# Product brief: 4U GPU server

**Who and why**
- Research labs and small rendering teams who want four graphics cards in one machine and service it themselves.
- A tower-class, two-processor server that lies flat, in a 19-inch rack or on a bench.

**What it holds**
- Two LGA 2011-3 processors, up to 160 W each, and 16 DDR4 modules.
- Four double-width PCIe cards, 267 mm long, 300 W and 1.5 kg each, plus three half-length single-width cards (168 mm).
- Eight 3.5-inch drives, up to 0.8 kg each, and three 5.25-inch devices.
- Two CRPS supplies, 265 x 73.5 x 40 mm, with C14 inlets (10 A, 230 V). Either one carries the full load.

**Fit**
- 4U rack: 482.6 mm over the ears, holes 465.1 mm apart, body within 450 mm wide and 177.8 mm high.
- At most 800 mm deep, handles included.
- At most 25 kg without cards and drives.
- Slides forward in the rack for service.

**Service**
- Drives, supplies and fans are changed while it runs, without tools.
- One failed fan does not stop it.
- Drives lock with a key. Power button and front ports stay in reach when locked.

**Environment**
- Indoors, 10 to 35 °C. Air runs front to back and leaves at most 20 K warmer.
- IEC 62368-1 and EN 55032.

**Business**
- 4,000 a year.
- Enclosure at €240, without electronics. Tooling at most €450,000, spread over three years.
- The maker builds electronics housings in sheet metal and plastics. Its largest stamping press is 110 t; assembly is by hand.

## Design

## What 1,800 W asks for

Four cards take 1,200 W, two processors 320 W, 16 memory modules 64 W and the fans 103 W: 1,687 W. Drives and regulator losses bring it to about 1,800 W, which leaves 200 W of one supply for the small cards and 5.25-inch devices.

- **Supply.** Each supply is rated 2,000 W, so either carries everything, if the small cards and 5.25-inch devices keep to those 200 W. At 96% it draws 2,000 / 0.96 / 230 = 9.1 A, inside the C14's 10 A. With the mains 10% low that becomes 10.1 A, so the supply's data must show that it holds its input to 10 A. At 12 V it gives 167 A, so the board that joins the supplies needs heavy copper.
- **Air.** I design for a 15 K rise: 1,800 / (1.2 x 1,005 x 15) = 0.1 m³/s, or 100 l/s.
- **Weight.** 21 kg of server, 6 kg of cards and 6.4 kg of drives make 33 kg. The small cards and 5.25-inch devices add about 2 kg, so I size the rails for 35 kg.

## Sharing out 435 mm of width

Four double cards and three single ones need eleven slots: 11 x 20.32 = 223.5 mm. The standard port opening beside them is 158.75 mm. The main board therefore becomes 386 mm wide, and that decides where the supplies go.

| Choice | Taken | Weighed against it | Why it loses |
|---|---|---|---|
| Supplies | on edge, one above the other at the right wall, 40 mm wide | flat, one above the other | 435 - 73.5 leaves 361 mm for a 386 mm board |
| | | behind the board | 704 + 265 = 969 mm deep; the limit is 800 |
| Drives | eight on edge in a row, 28.5 mm pitch | two columns of four, flat | four guiding sides to make; on edge, one sheet above and one below guide all eight |
| Main fans | four of 92 mm | three of 120 mm | one failure leaves 2/3 of the fans, not 3/4; the carrier's top rises about 28 mm, leaving 32 mm under the cover for a catch in finger's reach, not 60 |
| Cover | slanted slots on pins, with a latch | screwed lid | needs a tool |

From front to back come the doors, drives, backplane, a gap of about 35 mm for the drives' leads, the fan wall, the main board and the rear panel.

## A front that breathes and locks

The main door is a grid of flared cells over a perforated mesh. Holes of 4.6 mm at 5.4 mm pitch leave 66% open. With the bay door's cells, that gives about 15,600 mm², so 100 l/s enters at 6.4 m/s.

The door swings down on two pins at its lower edge and a pair of magnets holds it shut. A quarter turn of the key puts 6 mm of the lock's cam behind the edge of the bezel base. A window in the door leaves the controls free, and a smaller door in the same window covers the 5.25-inch bays.

## A cover that opens by hand

Six pins in the chassis walls sit in slots slanted at 30° in the cover's flanges, so the cover cannot lift straight up. The pin centres reach the flange's edge after 13 mm of travel. When shut, a 3 mm steel pin in the latch handle stands 0.6 mm in front of a fixed steel prong, so the cover cannot slide back either. A sprung button covers the handle's tongue.

Under the cover, each main fan lifts out in a carrier with a catch and a blind-mating plug. A baffle welded under the cover closes the gap above the fan wall.

## Sheet thickness and tools

Sheet is 1 mm. At 1.5 mm the tub and cover alone (0.8 m²) would add 3.1 kg, reaching 24.1 kg before any inner part is thickened.

Large sheet parts are punched and folded. A die that cut the front panel's 220 square holes in one stroke would need 4,400 mm x 1 mm x 300 N/mm² = 1,320 kN, about 135 t. The press gives 110 t, and such dies would eat the tooling budget at 4,000 a year. Small parts do get dies.

| Pieces | Material | Process | What it asks |
|---|---|---|---|
| Tub, cover, panels, cages, cage shelf, bay housing and module, fan wall, baffle, hood, beam, rails | galvanised steel, 1 mm | punched, folded | one 1 mm bend radius; lanced guides; drawn collars that give M3 four pitches |
| Tray pans, blanks, latch keeper, slot covers | galvanised steel, 1 mm (slot covers 0.8) | progressive die | a strip to carry the part |
| Supply divider, cooler brackets | galvanised steel | compound die | flat parts |
| Port shield | stainless steel 430, 0.5 mm | compound die | flat part |
| Ears, cooler tops | steel DC01 | progressive die | ears 2 mm thick |
| Door meshes | steel DC01, 0.6 mm | cluster punch, paint | regular hole pattern |
| Bezel base, doors, latches, carriers, guards, card guide, clips, tray fronts | PC-ABS V0 | moulded | walls near 2 mm or less, draft, side cores for pin holes |
| Tray levers; light pipe; buttons | PC V0; PC; ABS | moulded | levers are plain profiles |
| Fascia | PC film, 0.4 mm | steel-rule die | flat |
| Rack handles | aluminium 6063-T6 | bar bent soft, then hardened, drilled, tapped | bends too tight for hardened bar: 7.5 mm inside, 7 mm thick |
| Cooler bases, fins, chipset sink | copper; aluminium 1050; aluminium 6063 | milled; stamped; sawn extrusion | grooves and collars for heat pipes |
| Boards | FR4 | etched, reflowed | clear room round screws |
| Springs | spring steel | coiled | |

## Cooling the processors

Each cooler has five 6 mm heat pipes and 45 fins, about 0.55 m² of surface, with its own 92 mm fan. Four springs press it down with an estimated 250 N, still to be tested.

## Hanging 35 kg from the sides

Each inner rail is a channel standing 6.2 mm off the wall: 437 + 12.4 = 449.4 mm. Two keyhole studs carry it and two screws stop it sliding. Drawn out to its catch, the channel sees about 14 Nm at the catch window, or 45 MPa, if the weight acts mid-length and the studs alone carry it.

## Bought parts

Supplies, fans, processors, memory, sockets, heat pipes, lock, magnets, pins, rivets and screws are bought. Mains stays inside the supplies, so there is no mains wiring to make or approve.

## Order of assembly

1. Clinch standoffs, studs and short pins into the tub. Screw in the power board.
2. Set in the hood, supply cage, bay housing, panels, drive cage with backplane, and fan wall. Rivet, then screw the hood and fan wall.
3. Fit the 5.25-inch module, then the main board with its coolers.
4. Fit exhaust fans, the beam over them, slot covers, clips, card guide and main fans.
5. Fit trays, bezel base and doors.
6. Fit ears, handles, rails, supplies and the cover with its latch.

## Check against the brief

| Target | Verdict |
|---|---|
| Rack fit | met as drawn: 482.6 over ears, holes 465.1, 449.4 over rails, 177 high at the latch; the tolerances of tub and rails must together stay within the 0.6 mm left in width |
| Depth 800 mm | met: 704 mm, from door front to supply handles |
| 25 kg | met by estimate: 21 kg |
| Processors, memory | sockets met; drawn with 85 W processors and eight modules; cooling at 160 W to be tested |
| Four 267 mm cards | met only with the chipset's fan removed; it stands in the way of two of them. That fan must go, and the bare sink, turned so that its fins run front to back, be tested in the main fans' air |
| Three half-length cards | met: 181 mm free |
| Eight drives, three 5.25-inch devices | drives met; the devices fit in size, but their fixing holes and leads are still to be added, and their module comes out only with the bezel base unscrewed |
| Either supply carries all | met by rating for the 1,800 W counted; the draw of the small cards and 5.25-inch devices must still be added up and kept within the other 200 W; the power board's heating is to be tested |
| Slides forward | to be tested: the inner rails are here, the outer ones that stay in the rack are still to be chosen |
| Drives and supplies changed without tools | supplies met; drives met only if the spare is already in a tray, as four screws hold it there; push-in pegs, kept in by the cage, must replace them |
| Fans changed without tools | main fans met on a bench, missed in a rack, where the ear screws must come out first; missed for the exhaust, cooler and chipset fans, which are screwed in. The ears need rack screws that turn by hand, and the outer rails must telescope, to bring the whole cover clear of the rack. Exhaust and cooler fans need clips instead of screws, the beam over the exhaust fans needs thumbscrews, and the exhaust fans' plugs, now under one of them, must move to where fingers reach |
| One fan failed; 20 K rise | to be tested, over the brief's 10 to 35 °C; four fans move 264 l/s in free air, three 198 |
| Lock, with controls in reach | met; the 5.25-inch bays are not locked |
| IEC 62368-1, EN 55032 | to be tested; eight slots ship open for cards and need covers if left empty |
| €240 and tooling | not costed; punched large parts, few dies and plain profile moulds serve it, but parts, assembly, moulds and dies must all be priced before release |

One more trade-off and one unfinished job remain. Freeing the drives' leads means unscrewing the fan wall. The main board has its supply, fan and management copper, but its data lanes are still to be routed.

The model that follows doesn't have these changes yet, and all six hold up its release:

- chipset cooled without a fan
- drives pegged into their trays
- main fans within reach in a rack, by hand
- exhaust and cooler fans freed by hand
- 5.25-inch devices fixed and wired
- main board's data lanes routed

design.py (build123d, millimetres) builds the pieces and their assembly, and ends with product, the parts list, where each made piece names the folder of its shop programs. Its other words: bodies: what moves as one, the first standing still; joins: how the copies of a body hold; joints: a tree, each at 0 in the pose drawn; stops: copies that meet at the end of a range; springs: their two ends; cables: drawn only; order: each copy with the way it comes from, and how far; show: about six seconds of the product at work; edge: stands at a table's edge; limbs: a latch, tab or flap that bends as part of its piece; yearly: how many are made in a year; spec: the ratings, loads, sizes and flows of such a product; turn: leaves its place by turning; tools: tool points with their payload. Part 1 of 3:

FILE: design.py
"""4U tower / rack GPU server, lying flat with its rack ears on."""
from contextlib import contextmanager
from itertools import product as grid
from math import atan, cos, degrees, dist, radians, sin, sqrt, tan

from build123d import *


# Chassis. The origin is the middle of the tub's lower front edge.
W, H, L = 437, 176, 640
T, R = 1, 1  # sheet and inside bend radius
M = T / 2  # bent sheet is drawn along its middle plane
WALL = W / 2 - T  # inner face of the side walls
FLANGE, LIP_X, LIP_Z = 15, 202.5, 170.6  # the lip's edge backs the long pins against lifting; a brake can't fold it deeper
COVER_PINS, COVER_PIN_Z, COVER_RAMP = (80, 330, 560), 168.5, 30
PLASTIC, DRAFT = 2, 1
TIGHT = {2: 1.98, 2.5: 2.48, 3: 2.97}  # moulded holes that hold knurled pins

# Bezel
BEZEL_W, BEZEL_D, DOOR_Y = 433, 19, -19.5
BOW_R, BOW_Y, BOW_Z = 1400, -35.8, 88.5  # the doors' fronts lie on one cylinder
CELL, BAY_CELL_H, CELL_FLARE, MESH_Y, MESH_T = 18, 16.4, 1.8, -29, 0.6
CELL_THROAT = CELL - 2 * CELL_FLARE
MESH_HOLE, MESH_PITCH = 4.6, 5.4
CELL_ROWS = [BOW_Z + 21 * (i - 3) for i in range(7)]
BAY_ROWS = [25.7 + 19.8 * i for i in range(5)]
DOOR_COLUMNS = [-199 + 21.6 * i for i in range(12)]
BAY_DOOR_COLUMNS = [66.2 + 21.6 * i for i in range(7)]
WINDOW_X, WINDOW_Z = (54.5, 209), (13.4, 163)
BAY_DOOR_X, BAY_DOOR_Z, BAY_DOOR_Y = (55, 207), (13.7, 136.5), -22
SCALLOP_X = 57
LOCK = (DOOR_COLUMNS[10], CELL_ROWS[6])
HINGE, HINGE_R, LUG_X, LUG_Y, LUG_Z, DOOR_SWING = (-27.3, 10.5), 3.3, (211.4, 214), -31.6, 18.8, 186
BAY_HINGE, BAY_CATCH_Z = (-30.8, 17), (118, 123)
MAGNET, MAGNET_D, MAGNET_H = (-15.4, 168), 10, 5
BEZEL_SCREWS = [(-190, 13), (38, 13), (-190, 167), (38, 167), (190, 167)]
PANEL_Y, PANEL_Z = -5, 149.5  # face of the control board, and the line of its controls
POWER_X, RESET_X, USB_X, JACK_X = 72.5, 91.5, (150.5, 168.5), (185.5, 199)
POWER_D, RESET_D, CAP_RIM, CAP_BACK = 12, 6.6, 1.2, -2.9
LAMP_X, LAMP_Z = [105 + 7.8 * i for i in range(5)], 148
PANEL_SCREWS, PANEL_HEADER = [(83, 157), (142, 157), (180, 157)], (120, LAMP_Z)

# Cover latch
LATCH_X, LATCH_TOP, LATCH_FLOOR = 5, H + 1, 162
HANDLE_PIVOT, BUTTON_PIVOT = (97.5, 173), (54, 166)
TOE_R, TOE_ANGLE, HANDLE_SWING, BUTTON_SWING = 13, 10, 60, 25
TOE = (HANDLE_PIVOT[0] + TOE_R * sin(radians(TOE_ANGLE)), HANDLE_PIVOT[1] - TOE_R * cos(radians(TOE_ANGLE)))
SPRING_Y = 47

# Drive bays for 3.5-inch drives, 101.6 x 147 x 26.1, standing on edge
CAGE_X, CAGE_Z, CAGE_Y, TRAY_PITCH = -95, 81, (16, 166), 28.5
CAGE_W, CAGE_H = 8 * TRAY_PITCH - T, 104.6
TRAY_X = [CAGE_X + TRAY_PITCH * (i - 3.5) for i in range(8)]
TRAY_W, TRAY_H, TRAY_Y, DRIVE_END = 27.1, 104.2, (-14, 12), CAGE_Y[1] - 3.5  # a mated SATA drive ends 3.5 before the backplane
LEVER_PIVOT, LEVER_SWING, LEVER_STOP = (-8, -45), 45, -39.48
BACKPLANE_T, BACKPLANE_TABS = 2.4, [(CAGE_X + dx, 142) for dx in (-57, 57)]
BACKPLANE_SCREWS = BACKPLANE_TABS + [(CAGE_X + dx, 18) for dx in (-104, 0, 104)]  # the lower row backs the outer sockets too
DRIVE_SOCKETS = [(x - 9, CAGE_Z - 20.68) for x in TRAY_X]  # SFF-8323: the SATA plug lies 20.68 off the drive's middle
SATA_Z, DRIVE_POWER_AT = 100, (0, 123)

# 5.25-inch bays, 146 x 41.3
BAY_X, BAY_W, BAY_L, BAY_TOP = 132, 146.4, 171, 136
BAY_FLOORS = [2 + 43.5 * i for i in range(3)]
BAY_DECK = BAY_TOP + 0.3 + T

# Fans: 92 mm with holes 82.5 apart, 80 mm with 71.5, 40 mm with 32
FAN_HOLES = {92: 82.5, 80: 71.5, 40: 32}
FAN_WALL_Y, FAN_WALL_H, FAN_Z, FAN_PITCH = 268, 150, 66, 97
FAN_X = [-165 + FAN_PITCH * i for i in range(4)]
FAN_DEPTH, CARRIER_W, CARRIER_D, CARRIER_TOP = 38, 95, 62, 115
FAN_Y, SOCKET_Z = FAN_WALL_Y - 0.5, 8
FAN_LIP_Y, FAN_CATCH_Z = FAN_Y - CARRIER_D - 0.4, (135.5, 143.5)
EXHAUST_X, EXHAUST_Z = (53, 133.2), 106

# Main board, 386 x 335; PCIe slots at 20.32 with 120 x 18.42 brackets; DDR4 modules 133.35 x 31.25
BOARD_X, BOARD_Y, BOARD_Z, BOARD_T = (-213, 173), (283, 618), 16, 1.6
BOARD_TOP = BOARD_Z + BOARD_T
BOARD_HOLES = [(-196, 291), (-196, 386), (-196, 457), (-196, 610), (-116, 455), (-116, 609), (-75, 291),
               (-22, 452), (-22, 611), (42, 291), (156, 291), (152, 376), (156, 432), (120, 590)]
SLOT_X = [6 - 20.32 * k for k in range(11)]
LONG_SLOTS, SHORT_SLOTS, SLOT_END = (1, 3, 5, 7, 9), (0, 2), 575
REAR_Y, SHELF_Z, REAR_STEP_X, REAR_TOP = 620, 122.4, 12.5, 161
PORTS_AT = (92.6, 36)  # ATX port opening, 158.75 x 44.45
PORTS = {"Video and serial ports": ([152], 31, 29), "Network ports": ([116, 90, 64], 19, 29), "Audio ports": ([34], 26, 33)}
CPUS, DIMM_Y = [(42, 371), (92, 506)], (368, 514)
DIMMS = [(x + side * (51 + 8.7 * i), y) for (x, _), y in zip(CPUS, DIMM_Y) for side in (-1, 1) for i in range(4)]
CHIPSET, CHIP_PINS = (-140, 347), [(-26, -26.5), (26, 26.5)]
ATX_AT, EPS_AT, PANEL_AT, SWITCH_AT = (164, 325), [(164, 364), (164, 386)], (-100, 290), (-207, 440)
CARD_PLUGS = list(grid((-50, -70), (384, 412, 440, 468)))  # two for each 300 W card
SATA_AT = list(grid((-203, -186), (301, 310, 319, 328)))
FAN_HEADERS = [*[((x, 289), 18) for x in (-172, -55, 20, 134)], ((140, 592), 11), ((160, 592), 11),  # places and watts
               ((136, 412), 4), ((136, 424), 4), ((-100, 312), 1)]

# Coolers, from the middle of the processor's lid; narrow socket pattern 56 x 94
LID_Z = BOARD_TOP + 8
POSTS = list(grid((-28, 28), (-47, 47)))
PIPE_D, PIPE_X, PIPE_R, PIPE_Z, PIPE_TOP = 6, 23, 18, 5, 119
PIPE_Y = [10.6 * (i - 2) for i in range(5)]
BASE_W, BASE_L, BASE_H, LEDGE_L, LEDGE_H = 44, 70, 9, 6, 4
FIN_T, FIN_PITCH, FINS, FIN_Z = 0.4, 2, 45, 26
FIN_OUTLINE = [(-44, -33), (44, -33), (44, 29), (20, 43), (-20, 43), (-44, 29)]
FIN_TOP = FIN_Z + (FINS - 1) * FIN_PITCH + FIN_T
BRACKET_T, COOLER_SPRING_L = 2.5, 10
COOLER_FAN_Y, COOLER_FAN_Z, TOP_SCREW = -38, 67, (0, -4)
CHIP_SINK, CHIP_SINK_H, CHIP_H = 62, 11, 2.5

# Supplies: CRPS, 265 x 73.5 x 40, standing on edge
PSU_L, PSU_W, PSU_H, PSU_X, PSU_Z = 265, 73.5, 40, 197, (38, 113)
INLET, DIVIDER_Z, DIVIDER_TABS = (-1, -21), 75.6, (400, 505, 610)
PSU_WALL, PSU_TOP, PSU_CAGE_Y, HOOD_Y, HOOD_TOP = 175.5, 151.2, 313, (222, 312), 160
LEADS = (296.5, 134)  # where they leave the hood
PDB_X, PDB_Y, PDB_Z, PDB_T = W / 2 - 5, (232, 373), (5, 149.5), 2.4
PDB_HOLES = list(grid((240, 345), (12, 138)))
PDB_ATX, PDB_DRIVES, PDB_EPS, PDB_CARDS = (-262, 70), (-243, 70), [(-296, 50), (-296, 100)], list(grid((-312, -328), (50, 100)))

# Rack fittings: 19-inch, 482.6 wide, holes 465.1 apart
EAR_T, EAR_W, EAR_HOLES, EAR_L = 2, 482.6, 465.1, 58
GRIP_X, GRIP_SPAN, GRIP_REACH, GRIP_R, GRIP_BAR = 228, 64, 23, 11, (7, 9)
RAIL_Z, RAIL_Y, RAIL_SCREWS, RAIL_STUDS, KEYHOLE = 78, (68, 625), (100, 350), (470, 585), 8

X, Y, Z = Vector(1, 0, 0), Vector(0, 1, 0), Vector(0, 0, 1)
ADD, CUT, KEEP = Mode.ADD, Mode.SUBTRACT, Mode.INTERSECT


def seat(point, way, along=None):
    """A place on a face: its z points the given way."""
    return Plane(point, x_dir=along or (Y if abs(way.X) else X), z_dir=way).location


def across(x, yz):
    return seat((x, *yz), X)


def about(middle, size):
    return middle - size / 2, middle + size / 2


def fan_corners(size):
    return list(grid(about(0, FAN_HOLES[size]), repeat=2))


def mesh_screws(columns, rows):
    return list(grid([(columns[i] + columns[i + 1]) / 2 for i in (1, -3)], [(rows[i] + rows[i + 1]) / 2 for i in (0, -2)]))


# Where fasteners and forms stand. Each z points out of the head, or the way the form rises.
SIDES = (-1, 1)
RIVETS = {
    "shelf": [seat((CAGE_X + s * (CAGE_W / 2 + T), y, 19.5), s * X) for s in SIDES for y in (35, 145)],
    "keeper": [seat((-1, y, CAGE_Z + CAGE_H / 2), -Z) for y in (78, 96)],
    "front": [seat((s * W / 2, 9, z), s * X) for s in SIDES for z in (20, 155)] + [seat((x, 9, 0), -Z) for x in (-150, 0)],
    "cage": [seat((CAGE_X + s * 106, y, 0), -Z) for s in SIDES for y in (45, 135)],
    "housing": [seat(p, way) for y in (35, 150) for p, way in (((48.5, y, 0), -Z), ((W / 2, y, 145), X))],
    "supply cage": [seat(p, way) for y in (335, 605) for p, way in (((167.5, y, 0), -Z), ((W / 2, y, 159), X))],
    "rear": [seat((x, 628, 0), -Z) for x in (-150, 0, 140)] + [seat((-W / 2, 628, z), -X) for z in (25, 100)]
            + [seat((-W / 2, 631, 143), -X)] + [seat((PSU_WALL + T, 628, z), X) for z in (60, 105)],
    "switch": [seat((-W / 2, y, 146), -X) for y in (184, 196)],
}
TRAY_RIVETS = [seat((-TRAY_W / 2, 5.5, z), -X) for z in (-32, 24)]
TRAYS = [Pos(x, 0, CAGE_Z) for x in TRAY_X]
RIVETS |= {f"tray {i}": [tray * r for r in TRAY_RIVETS] for i, tray in enumerate(TRAYS, 1)}
TAPS = {  # the faces that screwed pieces lie on
    "bezel": [seat((x, 0, z), -Y) for x, z in BEZEL_SCREWS],
    "backplane": [seat((x, CAGE_Y[1], z), Y) for x, z in BACKPLANE_SCREWS],
    "ears": [seat((s * W / 2, y, H / 2 + dz), s * X) for s in SIDES for y, dz in ((28, -40), (48, 0), (28, 40))],
    "rails": [seat((s * W / 2, y, RAIL_Z), s * X) for s in SIDES for y in RAIL_SCREWS],
    "slots": [seat((x + 2.5, REAR_Y + 7, SHELF_Z), Z) for x in SLOT_X],
    "guide": [seat((SLOT_X[k] - 10, FAN_WALL_Y + T, 139), Y) for k in (1, 9)],
    "beam": [seat((x, 629.5, REAR_TOP), Z) for x in (35, 95, 155)],
    "bay latch": [seat((BAY_X + dx, 112, BAY_DECK), Z) for dx in (-20, 20)],
}
COVER_STUDS = [seat((s * W / 2, y, COVER_PIN_Z), -s * X) for s in SIDES for y in COVER_PINS]
KEYHOLE_STUDS = [seat((s * WALL, y, RAIL_Z), s * X) for s in SIDES for y in RAIL_STUDS]
BLANK_TAPS = [seat((s * 73, 50, 13), s * X) for s in SIDES]
BLANKS = [Pos(BAY_X, 0, z) for z in BAY_FLOORS]
BLANK_SCREWS = [blank * tap * Pos(0, 0, BAY_W / 2 - 73 + T) for blank in BLANKS for tap in BLANK_TAPS]
FLAT_SCREWS = {  # fan wall and hood come out, to free the drives' leads and the power board
    "blanks": BLANK_SCREWS,
    "hood": [seat(p, way) for y in (280, 303) for p, way in (((167.5, y, 0), -Z), ((W / 2, y, 168), X))],
    "fan wall": [seat((x + FAN_PITCH / 2, 248, 0), -Z) for x in FAN_X[:3]] + [seat((-W / 2, 276, z), -X) for z in (50, 135)],
    "wall to hood": [seat((PSU_WALL - T, 276, z), -X) for z in (50, 110)],
}
COOLER_TAPS = [seat((x, COOLER_FAN_Y, COOLER_FAN_Z + z), -Y) for x, z in fan_corners(92)]
GRIP_SCREWS = [seat((GRIP_X, 0, dz), Y) for dz in about(0, GRIP_SPAN)]
LANCES = {  # roots, length of the lip, width of the opening
    "cage": ([seat((x + TRAY_PITCH / 2, y, CAGE_Z + CAGE_H / 2), -Z, Y) for x in TRAY_X[:7] for y in (52, 126)], 44, 4),
    "shelf": ([seat((x + TRAY_PITCH / 2, y, CAGE_Z - CAGE_H / 2), Z, Y) for x in TRAY_X[:7] for y in (52, 126)], 44, 4),
    "module": ([seat((BAY_X + s * BAY_W / 2, y, z - M), -s * X, s * Y) for s in SIDES for y in (30, 130) for z in BAY_FLOORS[1:]], 24, 6),
    "fan wall": ([seat((x + FAN_PITCH / 2, FAN_WALL_Y, z), -Y, Z) for x in FAN_X[:3] for z in (28, 112)]
                 + [seat((x + FAN_PITCH / 2, FAN_LIP_Y, 18), Y, Z) for x in FAN_X[:3]], 16, 5),
}


# Modelling features. A sketch across x is drawn in (y, z), across y in (x, z), across z in (x, y).
@contextmanager
def sketch(axis, start, end, mode=CUT, taper=0, both=False):
    """What is drawn inside is extruded along an axis from start to end, with draft toward the end."""
    plane = {"x": Plane.YZ.offset(start), "y": Plane.XZ.offset(-start), "z": Plane.XY.offset(start)}[axis]
    with BuildSketch(plane) as drawn:
        yield drawn
    way = {"x": X, "y": Y, "z": Z}[axis] * (1 if end > start else -1)
    for sense in (way, -way) if both else (way,):
        solids = [Solid.extrude(face, sense * abs(end - start)) for face in drawn.sketch.faces()]
        if taper:
            neutral = Plane(plane.origin, z_dir=sense)
            solids = [s.draft([f for f in s.faces() if abs(f.normal_at().dot(sense)) < 0.5], neutral, taper) for s in solids]
        add(solids, mode=mode)


def rect(u, v, r=0, mode=ADD):
    with Locations((sum(u) / 2, sum(v) / 2)):
        size = abs(u[1] - u[0]), abs(v[1] - v[0])
        RectangleRounded(*size, r, mode=mode) if r else Rectangle(*size, mode=mode)


def discs(spots, d, mode=ADD):
    with Locations(*spots):
        Circle(d / 2, mode=mode)


def outline(*points, mode=ADD):
    turn = sum(a[0] * b[1] - a[1] * b[0] for a, b in zip(points, points[1:] + points[:1]))
    Polygon(*(points if turn > 0 else points[::-1]), align=None, mode=mode)


def block(x, y, z, mode=ADD):
    with Locations((sum(x) / 2, sum(y) / 2, sum(z) / 2)):
        Box(*(abs(b - a) for a, b in (x, y, z)), mode=mode)


def rod(d, z, places=(Pos(),), mode=ADD):
    with Locations(*[p * Pos(0, 0, sum(z) / 2) for p in places]):
        Cylinder(d / 2, abs(z[1] - z[0]), mode=mode)


def bent(axis, span, *points, t=T, r=R):
    """A strip of sheet, bent along its middle plane through the points."""
    with sketch(axis, *span, ADD):
        with BuildLine() as path:
            FilletPolyline(*points, radius=r + t / 2)
        trace(path.edges(), line_width=t)


def countersinks(places, hole=3.3, head=5.8):
    deep = (head - hole) / 2 / tan(radians(60))
    rod(hole, (-2 * T, 0), places, CUT)
    with Locations(*[p * Pos(0, 0, -deep / 2) for p in places]):
        Cone(hole / 2, head / 2, deep, mode=CUT)


def rivet_holes(*groups):
    countersinks([p for g in groups for p in RIVETS[g]])


def collars(places, toward=-1):
    """Drawn collars, tapped M3: four pitches of thread in 1 mm sheet."""
    rod(3 + T, (-T - 1.1, -T) if toward < 0 else (0, 1.1), places)
    rod(3, (-T - 1.1, 1.1), places, CUT)


def lances(name):
    places, long, wide = LANCES[name]
    with Locations(*places):
        block(about(0, long), (-M, wide), (-T, 0), CUT)
        with Locations(Pos(0, -M, 0) * Rot(0, 90, 0)):
            Cylinder(T, long, arc_size=90, align=(Align.MIN, Align.MIN, Align.CENTER))
        block(about(0, long), (-M, M), (0, wide - M))


def honeycomb(u, v, pitch):
    """Middles of holes in staggered columns."""
    step = pitch * sqrt(3) / 2
    return [(u[0] + i * step, v[0] + (j + i % 2 / 2) * pitch)
            for i in range(int((u[1] - u[0]) / step) + 1) for j in range(int((v[1] - v[0]) / pitch + 0.5))]


def squares(middle, size, pitch, counts, mode=ADD):
    with Locations(middle), GridLocations(*pitch, *counts):
        Rectangle(*size, mode=mode)


def grille(middle, d, hub, rings, bar):
    """Ring-shaped air openings, parted by four spokes."""
    step = (d - hub + 2 * bar) / rings
    for i in range(rings):
        discs([middle], d - i * step)
        discs([middle], d - (i + 1) * step + 2 * bar, CUT)
    with Locations(middle):
        for angle in (45, -45):
            Rectangle(d + 2, bar, rotation=angle, mode=CUT)


# Chassis
def make_tub():
    with BuildPart() as tub:
        x = WALL + M
        bent("y", (0, L), (-x, H - M), (-x, M), (x, M), (x, H - M), (LIP_X + M, H - M), (LIP_X + M, LIP_Z))
        for ends in ((0, FLANGE + 1), (L - 4, L)):
            block((LIP_X, LIP_X + T + R), ends, (LIP_Z, H), CUT)
        with sketch("z", 0, T):
            discs(BOARD_HOLES, 4.2)
        with sketch("x", WALL, W / 2):
            discs(PDB_HOLES, 4.2)
            divider_slots()
        rod(4, (0, T), COVER_STUDS + KEYHOLE_STUDS, CUT)
        rivet_holes("front", "cage", "housing", "supply cage", "rear", "switch")
        countersinks(FLAT_SCREWS["hood"] + FLAT_SCREWS["fan wall"])
        collars(TAPS["ears"] + TAPS["rails"])
    return tub.part


def make_cover():
    left, right = -WALL + 0.3 + M, LIP_X - 0.3 - M
    with BuildPart() as cover:
        bent("y", (FLANGE + 2, L - 30), (left, H - 14), (left, H - M), (right, H - M), (right, H - 14))
        bent("x", (left + M + R, right - M - R), (0.3, H - M), (L + T, H - M), (L + T, H - 12))
        with sketch("x", -W / 2, W / 2):  # slanted slots hook under the tub's pins, and put no weight on them
            with Locations(*[Pos(y, COVER_PIN_Z) * Rot(0, 0, COVER_RAMP) * Pos(2.6 - 11, 0.3) for y in COVER_PINS]):
                Rectangle(22, 5.4)
        with sketch("z", H - T, H):
            rect(about(LATCH_X, 55.6), (39, 106.8))
            rect(about(LATCH_X, 26), (33, 39))
    return cover.part


def make_baffle():
    """Hangs from the cover, and keeps the air from running back over the fan wall."""
    y, z = FAN_WALL_Y + 5, H - T - M
    with BuildPart() as baffle:
        bent("x", (-WALL + 3, LIP_X - 3), (y + FLANGE, z), (y, z), (y, FAN_WALL_H + 1.3))
        block((PSU_WALL - 1.5, LIP_X), about(y, T), (FAN_WALL_H, HOOD_TOP + 1.3), CUT)
    return baffle.part


def make_front_panel():
    with BuildPart() as panel:
        bent("z", (5, H - 5), (-WALL + M, FLANGE), (-WALL + M, M), (WALL - M, M), (WALL - M, FLANGE))
        bent("x", (-WALL + 4, LIP_X - 4), (FLANGE, T + M), (M, T + M), (M, H - T - M), (FLANGE, H - T - M))
        with sketch("y", 0, FLANGE):
            rect(about(CAGE_X, CAGE_W), about(CAGE_Z, CAGE_H))
            rect(about(BAY_X, BAY_W + 2 * T + 0.6), (0, BAY_TOP + 0.3))
            rect((100, 140), (142, 156))  # for the panel's lead
        rivet_holes("front")
        collars(TAPS["bezel"])
        with sketch("y", 0, T):
            squares((CAGE_X, 149), (5, 5), (6.5, 6.5), (35, 4))
            squares((38, 94), (5, 5), (6.5, 6.5), (4, 20))
    return panel.part

def make_rear_panel():
    y, back, left, right = REAR_Y + M, L - T, -WALL + M, PSU_WALL - M
    foot = (REAR_Y + FLANGE, T + M), (y, T + M)
    with BuildPart() as panel:
        bent("x", (left + 3.5, right - 3.5), *foot, (y, 20))
        bent("z", (5, SHELF_Z - 5), (left, REAR_Y + FLANGE), (left, y), (0, y))
        bent("z", (5, REAR_TOP - 5), (REAR_STEP_X + 1, y), (right, y), (right, REAR_Y + FLANGE))
        block((0, 20), (REAR_Y, REAR_Y + T), (5, SHELF_Z - 5))
        for span, z in (((left + 3.5, REAR_STEP_X - 1), SHELF_Z - M), ((REAR_STEP_X + 1, right - 3.5), REAR_TOP - M)):
            bent("x", span, (y, 20), (y, z), (back, z), (back, H - T))
        bent("z", (SHELF_Z + 8, REAR_TOP - 3), (left, back - FLANGE + M), (left, back), (0, back))
        rivet_holes("rear")
        collars(TAPS["slots"] + TAPS["beam"])
        with sketch("y", REAR_Y, REAR_Y + T):
            rect(about(PORTS_AT[0], 158.75), about(PORTS_AT[1], 44.45))
            for x in SLOT_X:
                rect(about(x - 7, 12.7), (25, 114))
            discs([(x - 17.16, 27.5 + 6 * j) for x in SLOT_X[:-1] for j in range(15)], 3.5)
            discs([(x + dx, EXHAUST_Z + dz) for x in EXHAUST_X for dx, dz in honeycomb((-31.2, 31.2), (-36, 38), 6) if dist((dx, dz), (0, 0)) < 38], 5)
            discs([(x + dx, EXHAUST_Z + dz) for x in EXHAUST_X for dx, dz in fan_corners(80)], 5.2)
        with sketch("y", back - M, back + M):
            for x in SLOT_X:
                rect(about(x - 8, 12.4), (128, 137))
            squares((SLOT_X[5] - 7, 155), (5, 5), (6.77, 6.5), (32, 4))
    return panel.part


def make_exhaust_beam():  # screwed, so that fans and main board come out
    z = REAR_TOP + M
    with BuildPart() as beam:
        bent("x", (REAR_STEP_X + 1.5, PSU_WALL - 1), (586, z - 12), (586, z), (L - 3, z))
        bent("y", (REAR_Y + 2, L - 3), (REAR_STEP_X, SHELF_Z + 3), (REAR_STEP_X, z), (40, z))
        block((REAR_STEP_X, REAR_STEP_X + 4), (REAR_Y, REAR_Y + 2), about(z, T), CUT)
        rod(3.6, (0, T), TAPS["beam"], CUT)
    return beam.part


def make_drive_cage():
    left, right = about(CAGE_X, CAGE_W + T)
    top, back = CAGE_Z + CAGE_H / 2 + M, CAGE_Y[1] - M
    with BuildPart() as cage:
        bent("y", (CAGE_Y[0], back - 3), (left + FLANGE, T + M), (left, T + M), (left, top), (right, top), (right, T + M), (right - FLANGE, T + M))
        bent("x", (left + 4, right - 4), (CAGE_Y[0], top), (back, top), (back, top + FLANGE))
        lances("cage")
        rivet_holes("cage", "shelf", "keeper")
        collars(TAPS["backplane"][:2])
    return cage.part


def make_cage_shelf():
    left, right = about(CAGE_X, CAGE_W - T)
    top, back = CAGE_Z - CAGE_H / 2 - M, CAGE_Y[1] - M
    with BuildPart() as shelf:
        bent("y", (CAGE_Y[0], back - 3), (left, 12), (left, top), (right, top), (right, 12))
        bent("x", (left + 4, right - 4), (CAGE_Y[0], top), (back, top), (back, 12))
        lances("shelf")
        rivet_holes("shelf")
        collars(TAPS["backplane"][2:])
    return shelf.part


def make_latch_keeper():
    z = CAGE_Z + CAGE_H / 2 + T + M
    with BuildPart() as keeper:
        bent("y", (64, 116), (-12, z), (LATCH_X, z), (LATCH_X, 165))
        with sketch("x", *about(LATCH_X, T)):  # the latch's toe bears on the prong
            rect((64, 116), (155, 165))
            rect((TOE[0] + 2.1, TOE[0] + 12), (155, 165), mode=CUT)
        rivet_holes("keeper")
    return keeper.part


def make_bay_housing():
    left, top = BAY_X - BAY_W / 2 - T - 0.3 - M, BAY_DECK - M
    with BuildPart() as housing:
        bent("y", (FLANGE + 1, BAY_L - 3), (left - FLANGE, T + M), (left, T + M), (left, top), (WALL - M, top), (WALL - M, top + FLANGE))
        bent("x", (left + 4, WALL - 12), (FLANGE + 1, top), (BAY_L + 0.8, top), (BAY_L + 0.8, top - 11))
        with sketch("z", *about(top, T)):
            rect(about(BAY_X, 21), (147, 155))
        rivet_holes("housing")
        collars(TAPS["bay latch"], toward=1)
    return housing.part


def make_bay_module():
    left, right = about(BAY_X, BAY_W + T)
    with BuildPart() as module:
        bent("y", (0, BAY_L), (left, T), (left, BAY_TOP - M), (right, BAY_TOP - M), (right, T))
        with sketch("z", BAY_TOP - T, BAY_TOP):
            rect(about(BAY_X, 21.4), (147, 153.6))
        lances("module")
        countersinks(BLANK_SCREWS)
    return module.part


def make_bay_blank():
    x = 73 - M
    with BuildPart() as blank:
        bent("y", (4, 165), (-x, 22), (-x, M), (x, M), (x, 22))
        bent("x", (-x + 3, x - 3), (M, 41.3), (M, M), (165, M))
        with sketch("z", 0, T):
            discs([(-60, 150), (60, 150)], 5)
        collars(BLANK_TAPS)
        with sketch("y", 0, T):
            discs(honeycomb((-65, 66), (7.5, 39), 6.6), 5)
    return blank.part


def make_bay_latch():
    with BuildPart() as latch:
        with sketch("z", 0, 1.6, ADD, DRAFT):
            rect((-29, 29), (106, 162), 4)
        with sketch("z", 1.6, 3, ADD, DRAFT):
            rect((-27, 27), (107, 117), 3)
        with sketch("z", 1.6, 11, ADD, DRAFT):  # rim and ribs for the finger
            rect((-28.5, 28.5), (159.6, 161.2))
        with sketch("z", 1.6, 8, ADD, DRAFT):
            squares((0, 147), (1.3, 26), (3.8, 0), (7, 1))
            squares((0, 147), (1.6, 26), (55, 0), (2, 1))
        with sketch("x", -10, 10, ADD):  # the tooth that holds the module, with its lead-in
            outline((147.8, 0), (151.6, -2.6), (153, -2.6), (153, 0))
        with sketch("z", 0, 3):
            discs([(-20, 112), (20, 112)], 4.3)
    return latch.part


def make_fan_wall():
    y, left, right, lip = FAN_WALL_Y + M, -WALL + M, PSU_WALL - M, FAN_LIP_Y - M
    first, last = FAN_X[0] - FAN_PITCH / 2, FAN_X[-1] + FAN_PITCH / 2
    with BuildPart() as wall:
        bent("x", (first, right - 3.5), (lip, 29), (lip, T + M), (y, T + M), (y, FAN_WALL_H - M), (y + 10, FAN_WALL_H - M))
        block((first, first + 3), (lip - M, lip + M + R), (0, 29), CUT)
        bent("z", (8, 29), (first, lip + 7), (first, lip), (last, lip), (last, lip + 7))  # these ends guide the outer carriers
        bent("z", (30, FAN_WALL_H - 5), (left, y + 14), (left, y), (right, y), (right, y + 14))
        with sketch("y", *about(y, T)):
            for x in FAN_X:
                discs([(x, FAN_Z)], 86)
                discs([(x - 4, SOCKET_Z)], 3.2)
                discs([(x + 4, SOCKET_Z)], 5)  # for the socket's lead
                rect(about(x, 9), FAN_CATCH_Z)
        lances("fan wall")
        countersinks(FLAT_SCREWS["wall to hood"])
        collars(lifted(FLAT_SCREWS["fan wall"], -T))
        collars(TAPS["guide"], toward=1)
    return wall.part


def make_fan_carrier():
    """From the middle of the fan's outlet face."""
    top, low, tooth = CARRIER_TOP - FAN_Z, 2 * T - FAN_Z, FAN_CATCH_Z[1] - 0.5 - FAN_Z
    with BuildPart() as carrier:
        with sketch("y", 0, -CARRIER_D, ADD, 0.5):
            rect(about(0, CARRIER_W), (low - 0.3, top), 1.5)
        with sketch("y", 0, -FAN_DEPTH, CUT, 0.5):
            rect((-60, 60), (low - 5, top - 1.8))
        with sketch("y", -CARRIER_D, -FAN_DEPTH - PLASTIC, CUT, 0.5):
            rect(about(0, CARRIER_W - 4.4), (low + 2, top - 2.4), 1.5)
        with sketch("y", -CARRIER_D, -CARRIER_D - 11, ADD, 0.5):  # finger lip
            rect((-27, 27), (top - 2.4, top - 0.55))
        with sketch("z", 0, top):
            rect((-30, 30), (-CARRIER_D - 12, -CARRIER_D))
            discs([(0, -CARRIER_D + 29)], 78, CUT)
        with sketch("y", -FAN_DEPTH, -FAN_DEPTH - PLASTIC):
            grille((0, 0), 86, 34, 3, 2)
        with sketch("y", -FAN_DEPTH, -FAN_DEPTH - PLASTIC):
            discs(fan_corners(92), 5.2)
            discs([(0, 15.5 - FAN_Z)], 4)
        with sketch("x", -22, 22, ADD):  # spring tab; a finger reaches it above the wall
            rect((-PLASTIC, 0), (top - 1, FAN_WALL_H + 8 - FAN_Z))
        with sketch("y", 0, 3.4, ADD, 0.5):  # its tooth
            rect((-3.5, 3.5), (tooth - 6.4, tooth))
        with sketch("x", -4, 4):
            outline((0, tooth - 6.4), (3.4, tooth - 6.4), (3.4, tooth - 1.1))
    return carrier.part


def make_exhaust_guard():
    with BuildPart() as guard:
        with sketch("z", 0, PLASTIC, ADD):
            RectangleRounded(80, 80, 3)
            discs(fan_corners(80), 5.2, CUT)
        with sketch("z", 0, PLASTIC):
            grille((0, 0), 74, 20, 5, 1.8)
        with sketch("z", PLASTIC, 16, ADD, DRAFT):  # pull tab
            rect((-10, 10), (37.8, 39.8))
    return guard.part


def make_card_guide():
    with BuildPart() as guide:
        with sketch("y", 0, PLASTIC, ADD):
            rect((SLOT_X[-1] - 12, SLOT_X[0] + 6), (116, 147), 2)
        with sketch("y", PLASTIC, 19, ADD, 0.5):
            for x in SLOT_X:
                squares((x, 131.5), (1.6, 29), (3.8, 0), (2, 1))
                rect((x - 11, x - 2), (129, 130.6))
        with sketch("y", PLASTIC, 14, ADD, 0.5):
            for x in SLOT_X:
                rect((x - 11.5, x - 10), (117, 133))
        spots = [(p.position.X, p.position.Z) for p in TAPS["guide"]]
        with sketch("y", PLASTIC, 3, ADD):
            discs(spots, 8)
        with sketch("y", 0, 3):
            discs(spots, 4.3)
            for x in FAN_X[:2]:  # room for the carriers' teeth
                rect(about(x, 8.6), FAN_CATCH_Z)
    return guide.part


def make_supply_cage():
    x, top = PSU_WALL + M, PSU_TOP - M
    with BuildPart() as cage:
        bent("y", (PSU_CAGE_Y, REAR_Y - 2), (x - FLANGE, T + M), (x, T + M), (x, 20))
        bent("y", (PSU_CAGE_Y, L - 5), (x, 5), (x, top), (WALL - M, top), (WALL - M, top + FLANGE))
        bent("x", (x + 3, WALL - 4), (PSU_CAGE_Y, top), (L - T, top), (L - T, H - T - 0.3))
        with sketch("x", *about(x, T)):
            for z in PSU_Z:
                rect((L - 30, L - 23.2), about(z + 5, 10))  # the latches' seats
            divider_slots()
        rivet_holes("supply cage", "rear")
    return cage.part


def divider_slots():
    for y in DIVIDER_TABS:
        rect(about(y, 12.8), about(DIVIDER_Z, T + 0.2))


def make_supply_divider():
    with BuildPart() as divider:
        with sketch("z", *about(DIVIDER_Z, T), ADD):
            rect((PSU_WALL + T + 0.1, WALL - 0.1), (L - PSU_L + 3, L - 2))
            for y in DIVIDER_TABS:
                rect((PSU_WALL + 0.1, W / 2 - 0.1), about(y, 12))
    return divider.part


def make_power_hood():
    x, top = PSU_WALL + M, HOOD_TOP - M
    with BuildPart() as hood:
        bent("y", HOOD_Y, (x, 5), (x, top), (WALL - M, top), (WALL - M, top + 14))
        bent("y", (FAN_WALL_Y + 4, HOOD_Y[1]), (x - FLANGE, T + M), (x, T + M), (x, 20))
        with sketch("x", *about(x, T)):
            squares((245, 138), (4, 26), (9, 0), (4, 1))
            rect(about(LEADS[0], 23), about(LEADS[1], 39))
        collars(lifted(FLAT_SCREWS["hood"] + FLAT_SCREWS["wall to hood"], -T))
    return hood.part


def make_slot_cover():
    """PCIe bracket, from the underside of its tab, in the card's plane."""
    t = 0.8
    with BuildPart() as cover:
        bent("x", (-16.2, 2.2), (-t / 2, -112.7), (-t / 2, t / 2), (11.4, t / 2), t=t, r=t)
        block((-12.1, -1.9), (-t, 0), (-120, -112))
        block((2.2, 6), (2.6, 11.4), (0, t))
        block((-16.2, -13), (2.6, 11.4), (0, t), CUT)
        with sketch("z", 0, t):
            discs([(2.5, 7)], 3.6)
        with sketch("y", -t, 0):
            squares((-7, -53), (3, 5), (4.4, 6.6), (3, 13))
    return cover.part


def make_slot_clip():
    """Two legs snap into the rear panel; the finger stands over a bracket's tab and keeps it on the shelf."""
    with BuildPart() as clip:
        with sketch("x", 0, 6, ADD, 0.5, both=True):
            outline((-10, 5.6), (-2.1, 5.6), (-2.1, 4.4), (-0.6, 4.4), (-0.6, 5.6), (0.6, 5.6), (0.6, 5), (2.6, 6.2), (2.6, 7), (-8.5, 7),
                    (-8.5, 13.2), (2.6, 13.2), (2.6, 14), (0.6, 15.2), (0.6, 14.6), (-0.6, 14.6), (-0.6, 15.8), (-2.1, 15.8), (-2.1, 14.6),
                    (-10, 14.6), (-13, 17), (-19, 17), (-23, 20), (-23.9, 18.8), (-19, 15), (-17, 15), (-17, 0.9), (-15.4, 0.9), (-15.4, 15.5),
                    (-13.5, 15.5), (-10, 12.8))
    return clip.part


def make_port_shield():
    with BuildPart() as shield:
        with sketch("y", REAR_Y - 0.5, REAR_Y, ADD):
            rect(about(PORTS_AT[0], 163), about(PORTS_AT[1], 48.5), 2)
            for spots, wide, high in PORTS.values():
                for x in spots:
                    rect(about(x, wide - 1.8), (BOARD_TOP + 0.9, BOARD_TOP + high - 0.9), mode=CUT)
    return shield.part


def make_ear():
    with BuildPart() as ear:
        x = W / 2 + EAR_T / 2
        bent("z", about(0, H), (x, EAR_L), (x, -EAR_T / 2), (EAR_W / 2, -EAR_T / 2), t=EAR_T, r=EAR_T)
        fillet(ear.edges().filter_by(Axis.Y).group_by(Axis.X)[-1], 2)
        with sketch("y", -EAR_T, 0):
            discs([(EAR_HOLES / 2, z) for z in about(0, 101.6)], 7)
        rod(3.4, (0, EAR_T), [Pos(0, 0, -H / 2) * p for p in TAPS["ears"][3:]], CUT)
        countersinks(GRIP_SCREWS)
    return ear.part


def make_rack_handle():
    low, high = about(0, GRIP_SPAN)
    with BuildPart() as handle:
        with BuildLine(Plane.YZ):
            FilletPolyline((0, low), (-GRIP_REACH, low), (-GRIP_REACH, high), (0, high), radius=GRIP_R)
        with BuildSketch(Plane.XZ), Locations((0, low)):
            RectangleRounded(*GRIP_BAR[::-1], 1.5)
        sweep()
        with sketch("y", 0, -9):
            discs([(0, low), (0, high)], 3)
    return handle.part


def make_chassis_rail():  # the inner member; the outer one stays in the rack
    with BuildPart() as rail:
        bent("y", RAIL_Y, (6.2, -15), (M, -15), (M, 15), (6.2, 15))
        with sketch("x", 0, T):
            discs([(y, 0) for y in RAIL_SCREWS], 3.4)
            for y in RAIL_STUDS:
                rect((y - 2.1, y + KEYHOLE), (-2.1, 2.1))
                rect(about(y + KEYHOLE, 8), (-4, 4))
            rect((500, 512), (-4, 4))  # the outer rail's catch stops here
    return rail.part


# Cover latch, from the middle of its width
def latch_outline(half, front, rear, bulge, r):
    """A rectangle whose front edge swells in the middle."""
    with BuildLine(mode=Mode.PRIVATE) as edge:
        FilletPolyline((-17, front), (-half, front), (-half, rear), (half, rear), (half, front), (17, front), radius=r)
        side = TangentArc((17, front), (8.5, front - bulge / 2), tangent=(-1, 0))
        mirror(side, Plane.YZ)
        ThreePointArc((8.5, front - bulge / 2), (0, front - bulge), (-8.5, front - bulge / 2))
    make_face(edge.edges())


def make_latch_frame():
    with BuildPart() as frame:
        with sketch("z", H, LATCH_TOP, ADD):
            latch_outline(31.5, 34, 114, 5.5, 6)
        fillet(frame.edges().group_by(Axis.Z)[-1], 0.6)
        with sketch("z", H, LATCH_FLOOR - PLASTIC, ADD, DRAFT):
            rect((-27.6, 27.6), (39.3, 106.6))
        with sketch("z", LATCH_TOP, LATCH_FLOOR, CUT, DRAFT):
            rect((-25.7, 25.7), (42, 104.7), 0.8)
        with sketch("z", H, LATCH_TOP):
            latch_outline(25.7, 40.8, 60, 5.5, 0.8)
        with sketch("z", LATCH_FLOOR - PLASTIC, H, CUT, 0.5):  # open in front of the button and round the toe
            rect((-25.6, 25.6), (30, 43))
        with sketch("z", LATCH_FLOOR - PLASTIC, LATCH_FLOOR):
            rect((-25.45, 25.45), (74, 110))
        with sketch("z", LATCH_FLOOR, 166.5, CUT, DRAFT):
            rect((-25.55, 25.55), (103, 110))
        with sketch("z", 169.8, 166.5, ADD, 0.5):  # the open handle stops on this ledge, from wall to wall
            rect((-26, 26), (103, 105))
        with sketch("z", LATCH_FLOOR, LATCH_TOP - PLASTIC, ADD, DRAFT):  # the handle lies on this rib
            rect((-15, 15), (69, 70.8))
        with sketch("z", LATCH_FLOOR, LATCH_FLOOR + 2.5, ADD):
            discs([(0, SPRING_Y)], 3.6)
        for span in ((58, 66), (82, 90)):
            with sketch("y", *span, ADD):  # barbs under the cover
                for s in SIDES:
                    outline((s * 27, H - T - 0.3), (s * 28.5, H - T - 0.3), (s * 28.5, H - 2), (s * 27, H - 6))
        with sketch("x", -30, 30):
            discs([HANDLE_PIVOT, BUTTON_PIVOT], TIGHT[2.5])
    return frame.part


def cheeks(points, pivot_r=None):
    """The two side walls of the handle or the button, drafted downward."""
    with BuildPart() as walls:
        with sketch("x", -25, 25, ADD) as side:
            outline(*points)
            if pivot_r:
                fillet(side.vertices().group_by(Axis.Y)[0].sort_by(Axis.X)[0], pivot_r)
        with sketch("y", 30, 110, KEEP):
            for s in SIDES:
                outline((s * 25, 175), (s * 22.8, 175), (s * 23.1, 155), (s * 24.7, 155))
    return walls.part


def make_latch_handle():
    under = LATCH_TOP - PLASTIC
    with BuildPart() as handle:
        with sketch("z", under, LATCH_TOP, ADD):
            rect((-25, 25), (55, 103))
        fillet(handle.edges().group_by(Axis.Z)[-1], 0.5)
        add(cheeks([(55, under), (103, under), (102.7, 158.5), (101.2, 157), (97.6, 157), (96.2, 159), (91, 170), (55.1, 172)]))
        with sketch("x", -12, 12, ADD):  # the tongue under the button, with its lead-in
            outline((56.8, under), (55, under), (55, under - 0.2), (53.6, under - 0.2), (53.6, under - 0.8), (55.2, under - 2.8), (56.8, under - 2.8))
        with sketch("x", -25, 25):
            discs([HANDLE_PIVOT], 2.7)
            discs([TOE], TIGHT[3])
    return handle.part


def make_latch_button():
    under, (y, z) = LATCH_TOP - PLASTIC, BUTTON_PIVOT
    corner = y - (z - LATCH_FLOOR) * tan(radians(BUTTON_SWING / 2))
    with BuildPart() as button:
        with sketch("z", under, LATCH_TOP, ADD):
            latch_outline(25, 42, 54.6, 5.5, 0.8)
        with sketch("z", LATCH_TOP - 0.4, LATCH_TOP):  # finger dish
            latch_outline(22, 44.5, 52.6, 5, 0.8)
        add(cheeks([(42.8, under), (43.2, LATCH_FLOOR + (corner - 43.2) * tan(radians(BUTTON_SWING))), (corner, LATCH_FLOOR),
                    (57.6, LATCH_FLOOR), (57.8, 164), (57.2, 168), (54.65, 171), (54.6, under)], z - LATCH_FLOOR))
        with sketch("z", under, under - 2.5, ADD):
            discs([(0, SPRING_Y)], 3.6)
        with sketch("x", -25, 25):
            discs([BUTTON_PIVOT], 2.7)
    return button.part


# Bezel
def bowed(x, z, rear, rounds, inset=0):
    """A door as a solid: drafted sides, bowed front, round lower and upper edges."""
    with BuildPart() as body:
        with sketch("y", rear, BOW_Y - 1, ADD, DRAFT):
            rect((x[0] + inset, x[1] - inset), (z[0] + inset, z[1] - inset))
        with sketch("x", -W, W, KEEP):
            discs([(BOW_Y + BOW_R, BOW_Z)], 2 * (BOW_R - inset))
        for edge, r in zip(body.edges().filter_by(Axis.X).filter_by(lambda e: e.center().Y < rear - 1).sort_by(Axis.Z), rounds):
            fillet(min(body.edges(), key=lambda e: (e.center() - edge.center()).length), r - inset)
    return body.part


def door_solid(inset=0):
    return bowed(about(0, BEZEL_W), (HINGE[1] - 7.5, H), DOOR_Y, (4.5, 6), inset)


def bay_door_solid(inset=0):
    return bowed(BAY_DOOR_X, BAY_DOOR_Z, BAY_DOOR_Y, (3, 7), inset)


def cell_depth(z):
    return MESH_Y - BOW_Y - (z - BOW_Z) ** 2 / 2 / BOW_R


def cells(columns, rows, high=CELL, wall=0, trim=False):
    """The room of the cells, or of their walls. All have the same mouth and throat, so each row has its own flare."""
    solids = []
    for z in rows:
        with BuildPart() as cell:
            with sketch("y", MESH_Y, MESH_Y - cell_depth(z) + (1 if trim else -1), ADD, -degrees(atan(CELL_FLARE / cell_depth(z)))):
                rect(about(0, CELL_THROAT + 2 * wall), about(z, high - 2 * CELL_FLARE + 2 * wall), 0.8 + wall)
            if trim:
                with sketch("x", -CELL, CELL, KEEP):
                    discs([(BOW_Y + BOW_R, BOW_Z)], 2 * BOW_R - 2)
        solids += [Pos(x, 0, 0) * cell.part for x in columns]
    return solids


def funnels(columns, rows, high=CELL):
    add(cells(columns, rows, high, 1.4, trim=True))
    add(cells(columns, rows, high), mode=CUT)


def mouths(door):
    front = max(door.faces().filter_by(GeomType.CYLINDER), key=lambda f: f.radius or 0)
    return [edge for wire in front.inner_wires() if wire.length < 5 * CELL for edge in wire.edges()]

def make_door():
    screws = mesh_screws(DOOR_COLUMNS, CELL_ROWS)
    with BuildPart() as hollow:
        add(door_solid(PLASTIC))
        with sketch("y", DOOR_Y, BOW_Y, CUT, -DRAFT):
            rect((WINDOW_X[0] - 1.5, WINDOW_X[1] + 1.5), (WINDOW_Z[0] - 1.5, WINDOW_Z[1] + 1.5), 1)
            discs([MAGNET], MAGNET_D + 2.6)
            rect((-LUG_X[0] + 0.7, -LUG_X[0] + 2.2), (0, 14))
            rect((LUG_X[0] - 2.4, LUG_X[0] - 0.9), (0, 14))
        with sketch("y", MESH_Y, BOW_Y, CUT, -DRAFT):
            discs(screws, 5)
    with BuildPart() as door:
        add(door_solid())
        add(hollow.part, mode=CUT)
        with sketch("y", DOOR_Y, BOW_Y - 1, CUT, -0.5):
            rect(WINDOW_X, WINDOW_Z, 0.8)
        with sketch("y", BAY_DOOR_Y, DOOR_Y, ADD):  # the bay door shuts on this ledge
            rect((WINDOW_X[1] - 4, WINDOW_X[1] + 0.5), (100, 125))
        for depth, z in ((BAY_DOOR_Y - 2, (BAY_CATCH_Z[0] - 1, BAY_CATCH_Z[1] + 1)), (BAY_HINGE[0] - 1, (36, 46.5))):
            with sketch("y", DOOR_Y, depth, CUT, 0.5):  # seats of the bay door's catch and of its stop
                rect((WINDOW_X[0] - 3, WINDOW_X[0] + 1), z)
        add(scallop(), mode=CUT)
        with sketch("x", -W / 2, W / 2):  # the heel is round about the hinge
            rect((HINGE[0], 0), (0, HINGE[1]))
            discs([HINGE], 14.8, CUT)
        for s in SIDES:
            block((s * (LUG_X[0] - 0.3), s * (LUG_X[1] + 0.2)), (LUG_Y, 0), (0, HINGE[1] - 3), CUT)
            with sketch("x", s * (LUG_X[0] - 3), s * W / 2):
                discs([HINGE], 3.2)
        with sketch("x", WINDOW_X[0] - 2.5, W / 2):
            discs([BAY_HINGE], TIGHT[2])
        with sketch("y", MESH_Y, MESH_Y - 4.5):
            discs(screws, 1.7)
        with sketch("y", DOOR_Y - MAGNET_H, DOOR_Y, CUT, -0.5):
            discs([MAGNET], MAGNET_D + 0.1)
        with sketch("y", DOOR_Y - MAGNET_H, BOW_Y + 4.4, CUT, DRAFT):
            discs([MAGNET], MAGNET_D - 1.6)
        funnels(DOOR_COLUMNS, CELL_ROWS)
        fillet(mouths(door), 0.6)
        with sketch("y", MESH_Y, MESH_Y + PLASTIC, ADD):  # the lock's seat, with flats
            rect(about(LOCK[0], CELL_THROAT + 2.8), about(LOCK[1], CELL_THROAT + 2.8), 2.2)
            discs([LOCK], 12.2, CUT)
            squares(LOCK, (1, 8), (11.8, 0), (2, 1))
    return door.part


def scallop():
    """The finger notch in the door's top edge."""
    with BuildPart() as notch:
        with Locations(Pos(SCALLOP_X, DOOR_Y, H - 1.1) * Rot(-9, 0, 0) * Pos(0, 0, 72) * Rot(90, 0, 0)):
            Cylinder(72, 20)
    return notch.part


def make_bay_door():
    rows, x, y = BAY_ROWS, BAY_DOOR_X[0], BAY_DOOR_Y
    screws = mesh_screws(BAY_DOOR_COLUMNS, rows)
    with BuildPart() as hollow:
        add(bay_door_solid(1.6))
        with sketch("y", MESH_Y, BOW_Y, CUT, -DRAFT):
            discs(screws, 5)
            # the long pin's tip bears on the floor of this boss, and keeps the catch in its seat
            rect((BAY_DOOR_X[1] - 4, BAY_DOOR_X[1]), (BAY_DOOR_Z[0], BAY_HINGE[1] + 2))
    with BuildPart() as door:
        add(bay_door_solid())
        add(hollow.part, mode=CUT)
        with sketch("y", BAY_DOOR_Y, -33, CUT, DRAFT):  # slits that free the catch
            for z in (BAY_CATCH_Z[0] - 0.9, BAY_CATCH_Z[1] + 0.9):
                rect((x - 1, x + 2.5), about(z, 1.8))
            rect((x + 1.2, x + 2.5), BAY_CATCH_Z)
        with sketch("z", *BAY_CATCH_Z, ADD):
            outline((x + 0.3, y - 3.1), (x - 1.3, y - 0.4), (x - 1.3, y), (x + 0.5, y + 2.2), (x + 1.2, y + 2.2), (x + 1.2, y - 3.1))
        with sketch("y", y, -3, ADD, 0.5):  # the stop's arm and peg
            rect((x, x + 1.6), (BAY_DOOR_Z[0], 34))
        with sketch("x", x - 1, x + 2):
            outline((y, 34), (-3, 34), (-3, 20))
        block((x - 2.2, x + 0.5), (-7, -3), (14, BAY_HINGE[1] + 1))
        with sketch("y", MESH_Y, MESH_Y - 4.5):
            discs(screws, 1.7)
        funnels(BAY_DOOR_COLUMNS, rows, BAY_CELL_H)
        rod(2.2, (0, 2.4), [across(x, BAY_HINGE), across(BAY_DOOR_X[1] - 2.4, BAY_HINGE)], CUT)
        fillet(mouths(door), 0.45)
    return door.part


def mesh(columns, rows, notch=None):
    x, z = (columns[0] - 9, columns[-1] + 9), (rows[0] - 9, rows[-1] + 9)
    screws = mesh_screws(columns, rows)
    spots = [p for p in honeycomb((x[0] + 3.4, x[1] - 3.2), (z[0] + 3.1, z[1] - 0.5), MESH_PITCH) if min(dist(p, s) for s in screws) > 4.6
             and not (notch and abs(p[0] - notch[0]) < 13.2 and p[1] > notch[1] - 13.2)]
    with BuildSketch() as sheet:
        rect(x, z)
        discs(screws, 2.6, CUT)
        if notch:
            rect(about(notch[0], 20), (notch[1] - 10, z[1]), mode=CUT)
    blank = sheet.face()
    holes = [Wire.make_circle(MESH_HOLE / 2, Plane.XY.shift_origin((*p, 0))) for p in spots]
    with BuildPart() as part:
        extrude(Plane.XZ.offset(-MESH_Y) * Face(blank.outer_wire(), blank.inner_wires() + holes), MESH_T, dir=Y)
    return part.part


def make_door_mesh():
    return mesh(DOOR_COLUMNS, CELL_ROWS, LOCK)


def make_bay_mesh():
    return mesh(BAY_DOOR_COLUMNS, BAY_ROWS)


def control_holes(play):
    discs([(POWER_X, PANEL_Z)], POWER_D + play)
    discs([(RESET_X, PANEL_Z)], RESET_D + play)
    discs([(x, LAMP_Z) for x in JACK_X], 7 + play)
    for x in USB_X:
        rect(about(x, 14.4 + play), about(PANEL_Z, 7 + play), 1)


def make_bezel_base():
    face, (y, z) = -BEZEL_D + PLASTIC, HINGE
    with BuildPart() as base:
        with sketch("y", 0, -BEZEL_D, ADD, DRAFT):
            rect(about(0, BEZEL_W + 0.8), (1, H + 0.2), 1)
        with sketch("y", 0, face, CUT, DRAFT):
            rect(about(0, BEZEL_W + 0.8 - 2 * PLASTIC), (1 + PLASTIC, H + 0.2 - PLASTIC), 1)
        with sketch("y", face, 0, ADD, DRAFT):
            discs(BEZEL_SCREWS, 11)
        with sketch("y", face, PANEL_Y, ADD, DRAFT):
            discs(PANEL_SCREWS, 6)
        with sketch("y", face, face + MAGNET_H - 0.4, ADD, DRAFT):
            discs([MAGNET], MAGNET_D + 3.2)
        for s in SIDES:  # hooked hinge lugs, under which the door's heel swings right round
            with BuildPart() as lug:
                with sketch("y", -BEZEL_D, y - 5, ADD, 0.5):
                    rect((s * LUG_X[0], s * LUG_X[1]), (5, 30))
                with sketch("x", -W, W, KEEP):
                    outline((-BEZEL_D, 27), (y + 1.3, 26.5), (y - 3, z + 1), (y + HINGE_R, z), (y + HINGE_R, LUG_Z), (-BEZEL_D, LUG_Z))
                    discs([HINGE], 2 * HINGE_R)
                    discs([HINGE], TIGHT[3], CUT)
        with sketch("y", -BEZEL_D, face):
            rect((CAGE_X - CAGE_W / 2 - 1, 44), (22, 159.5), 2)
            rect((52, BAY_X + 74), (5, 132), 2)
            control_holes(0.6)
            discs([(x, LAMP_Z) for x in LAMP_X], 3.55)
        with sketch("y", -BEZEL_D, -PLASTIC, CUT, DRAFT):
            discs(BEZEL_SCREWS, 7.4)
        with sketch("y", -PLASTIC, 0):
            discs(BEZEL_SCREWS, 4)
        with sketch("y", PANEL_Y, face + 1, CUT, 0.5):
            discs(PANEL_SCREWS, 2.4)
        with sketch("y", MAGNET_H - BEZEL_D, -BEZEL_D, CUT, -0.5):
            discs([MAGNET], MAGNET_D + 0.1)
    return base.part


def make_fascia():
    with BuildPart() as fascia:
        with sketch("y", -BEZEL_D, -BEZEL_D - 0.4, ADD):
            rect((59, 208), (138, 161), 1.5)
        with sketch("y", -BEZEL_D, -BEZEL_D - 0.4):
            control_holes(0.6)
            discs([(x, LAMP_Z) for x in LAMP_X], 3.8)
    return fascia.part


def button_cap(d):
    """From the tip of the switch's plunger."""
    with BuildPart() as cap:
        with sketch("z", -1.6, 2.4, ADD, DRAFT):
            Circle(d / 2)
        fillet(cap.edges().group_by(Axis.Z)[-1], 1.4)
        with sketch("z", CAP_BACK, -1.6, ADD):  # behind the bezel's face, this rim keeps even a slack cap on its plunger
            Circle(d / 2 + CAP_RIM)
        with sketch("z", CAP_BACK, 0):
            Circle(3.47 / 2)
        if d > 10:
            with sketch("z", CAP_BACK, 0.6, CUT, DRAFT):
                Circle(d / 2 - 1.4)
                Circle(2.9, mode=CUT)
    return cap.part


def make_power_button():
    return button_cap(POWER_D)


def make_reset_button():
    return button_cap(RESET_D)


def make_light_pipe():
    face, spots = -BEZEL_D + PLASTIC, [(x, LAMP_Z) for x in LAMP_X]
    with BuildPart() as pipe:
        with sketch("y", face, face + 1.8, ADD):
            rect((LAMP_X[0] - 3, LAMP_X[-1] + 3), about(LAMP_Z, 6), 1)
        with sketch("y", face, face - 2.9, ADD):
            discs(spots, 3.6)
        fillet(pipe.edges().group_by(Axis.Y)[0], 0.5)
        with sketch("y", face + 1.8, PANEL_Y - 1.6, ADD, DRAFT):
            discs(spots, 3.2)
    return pipe.part
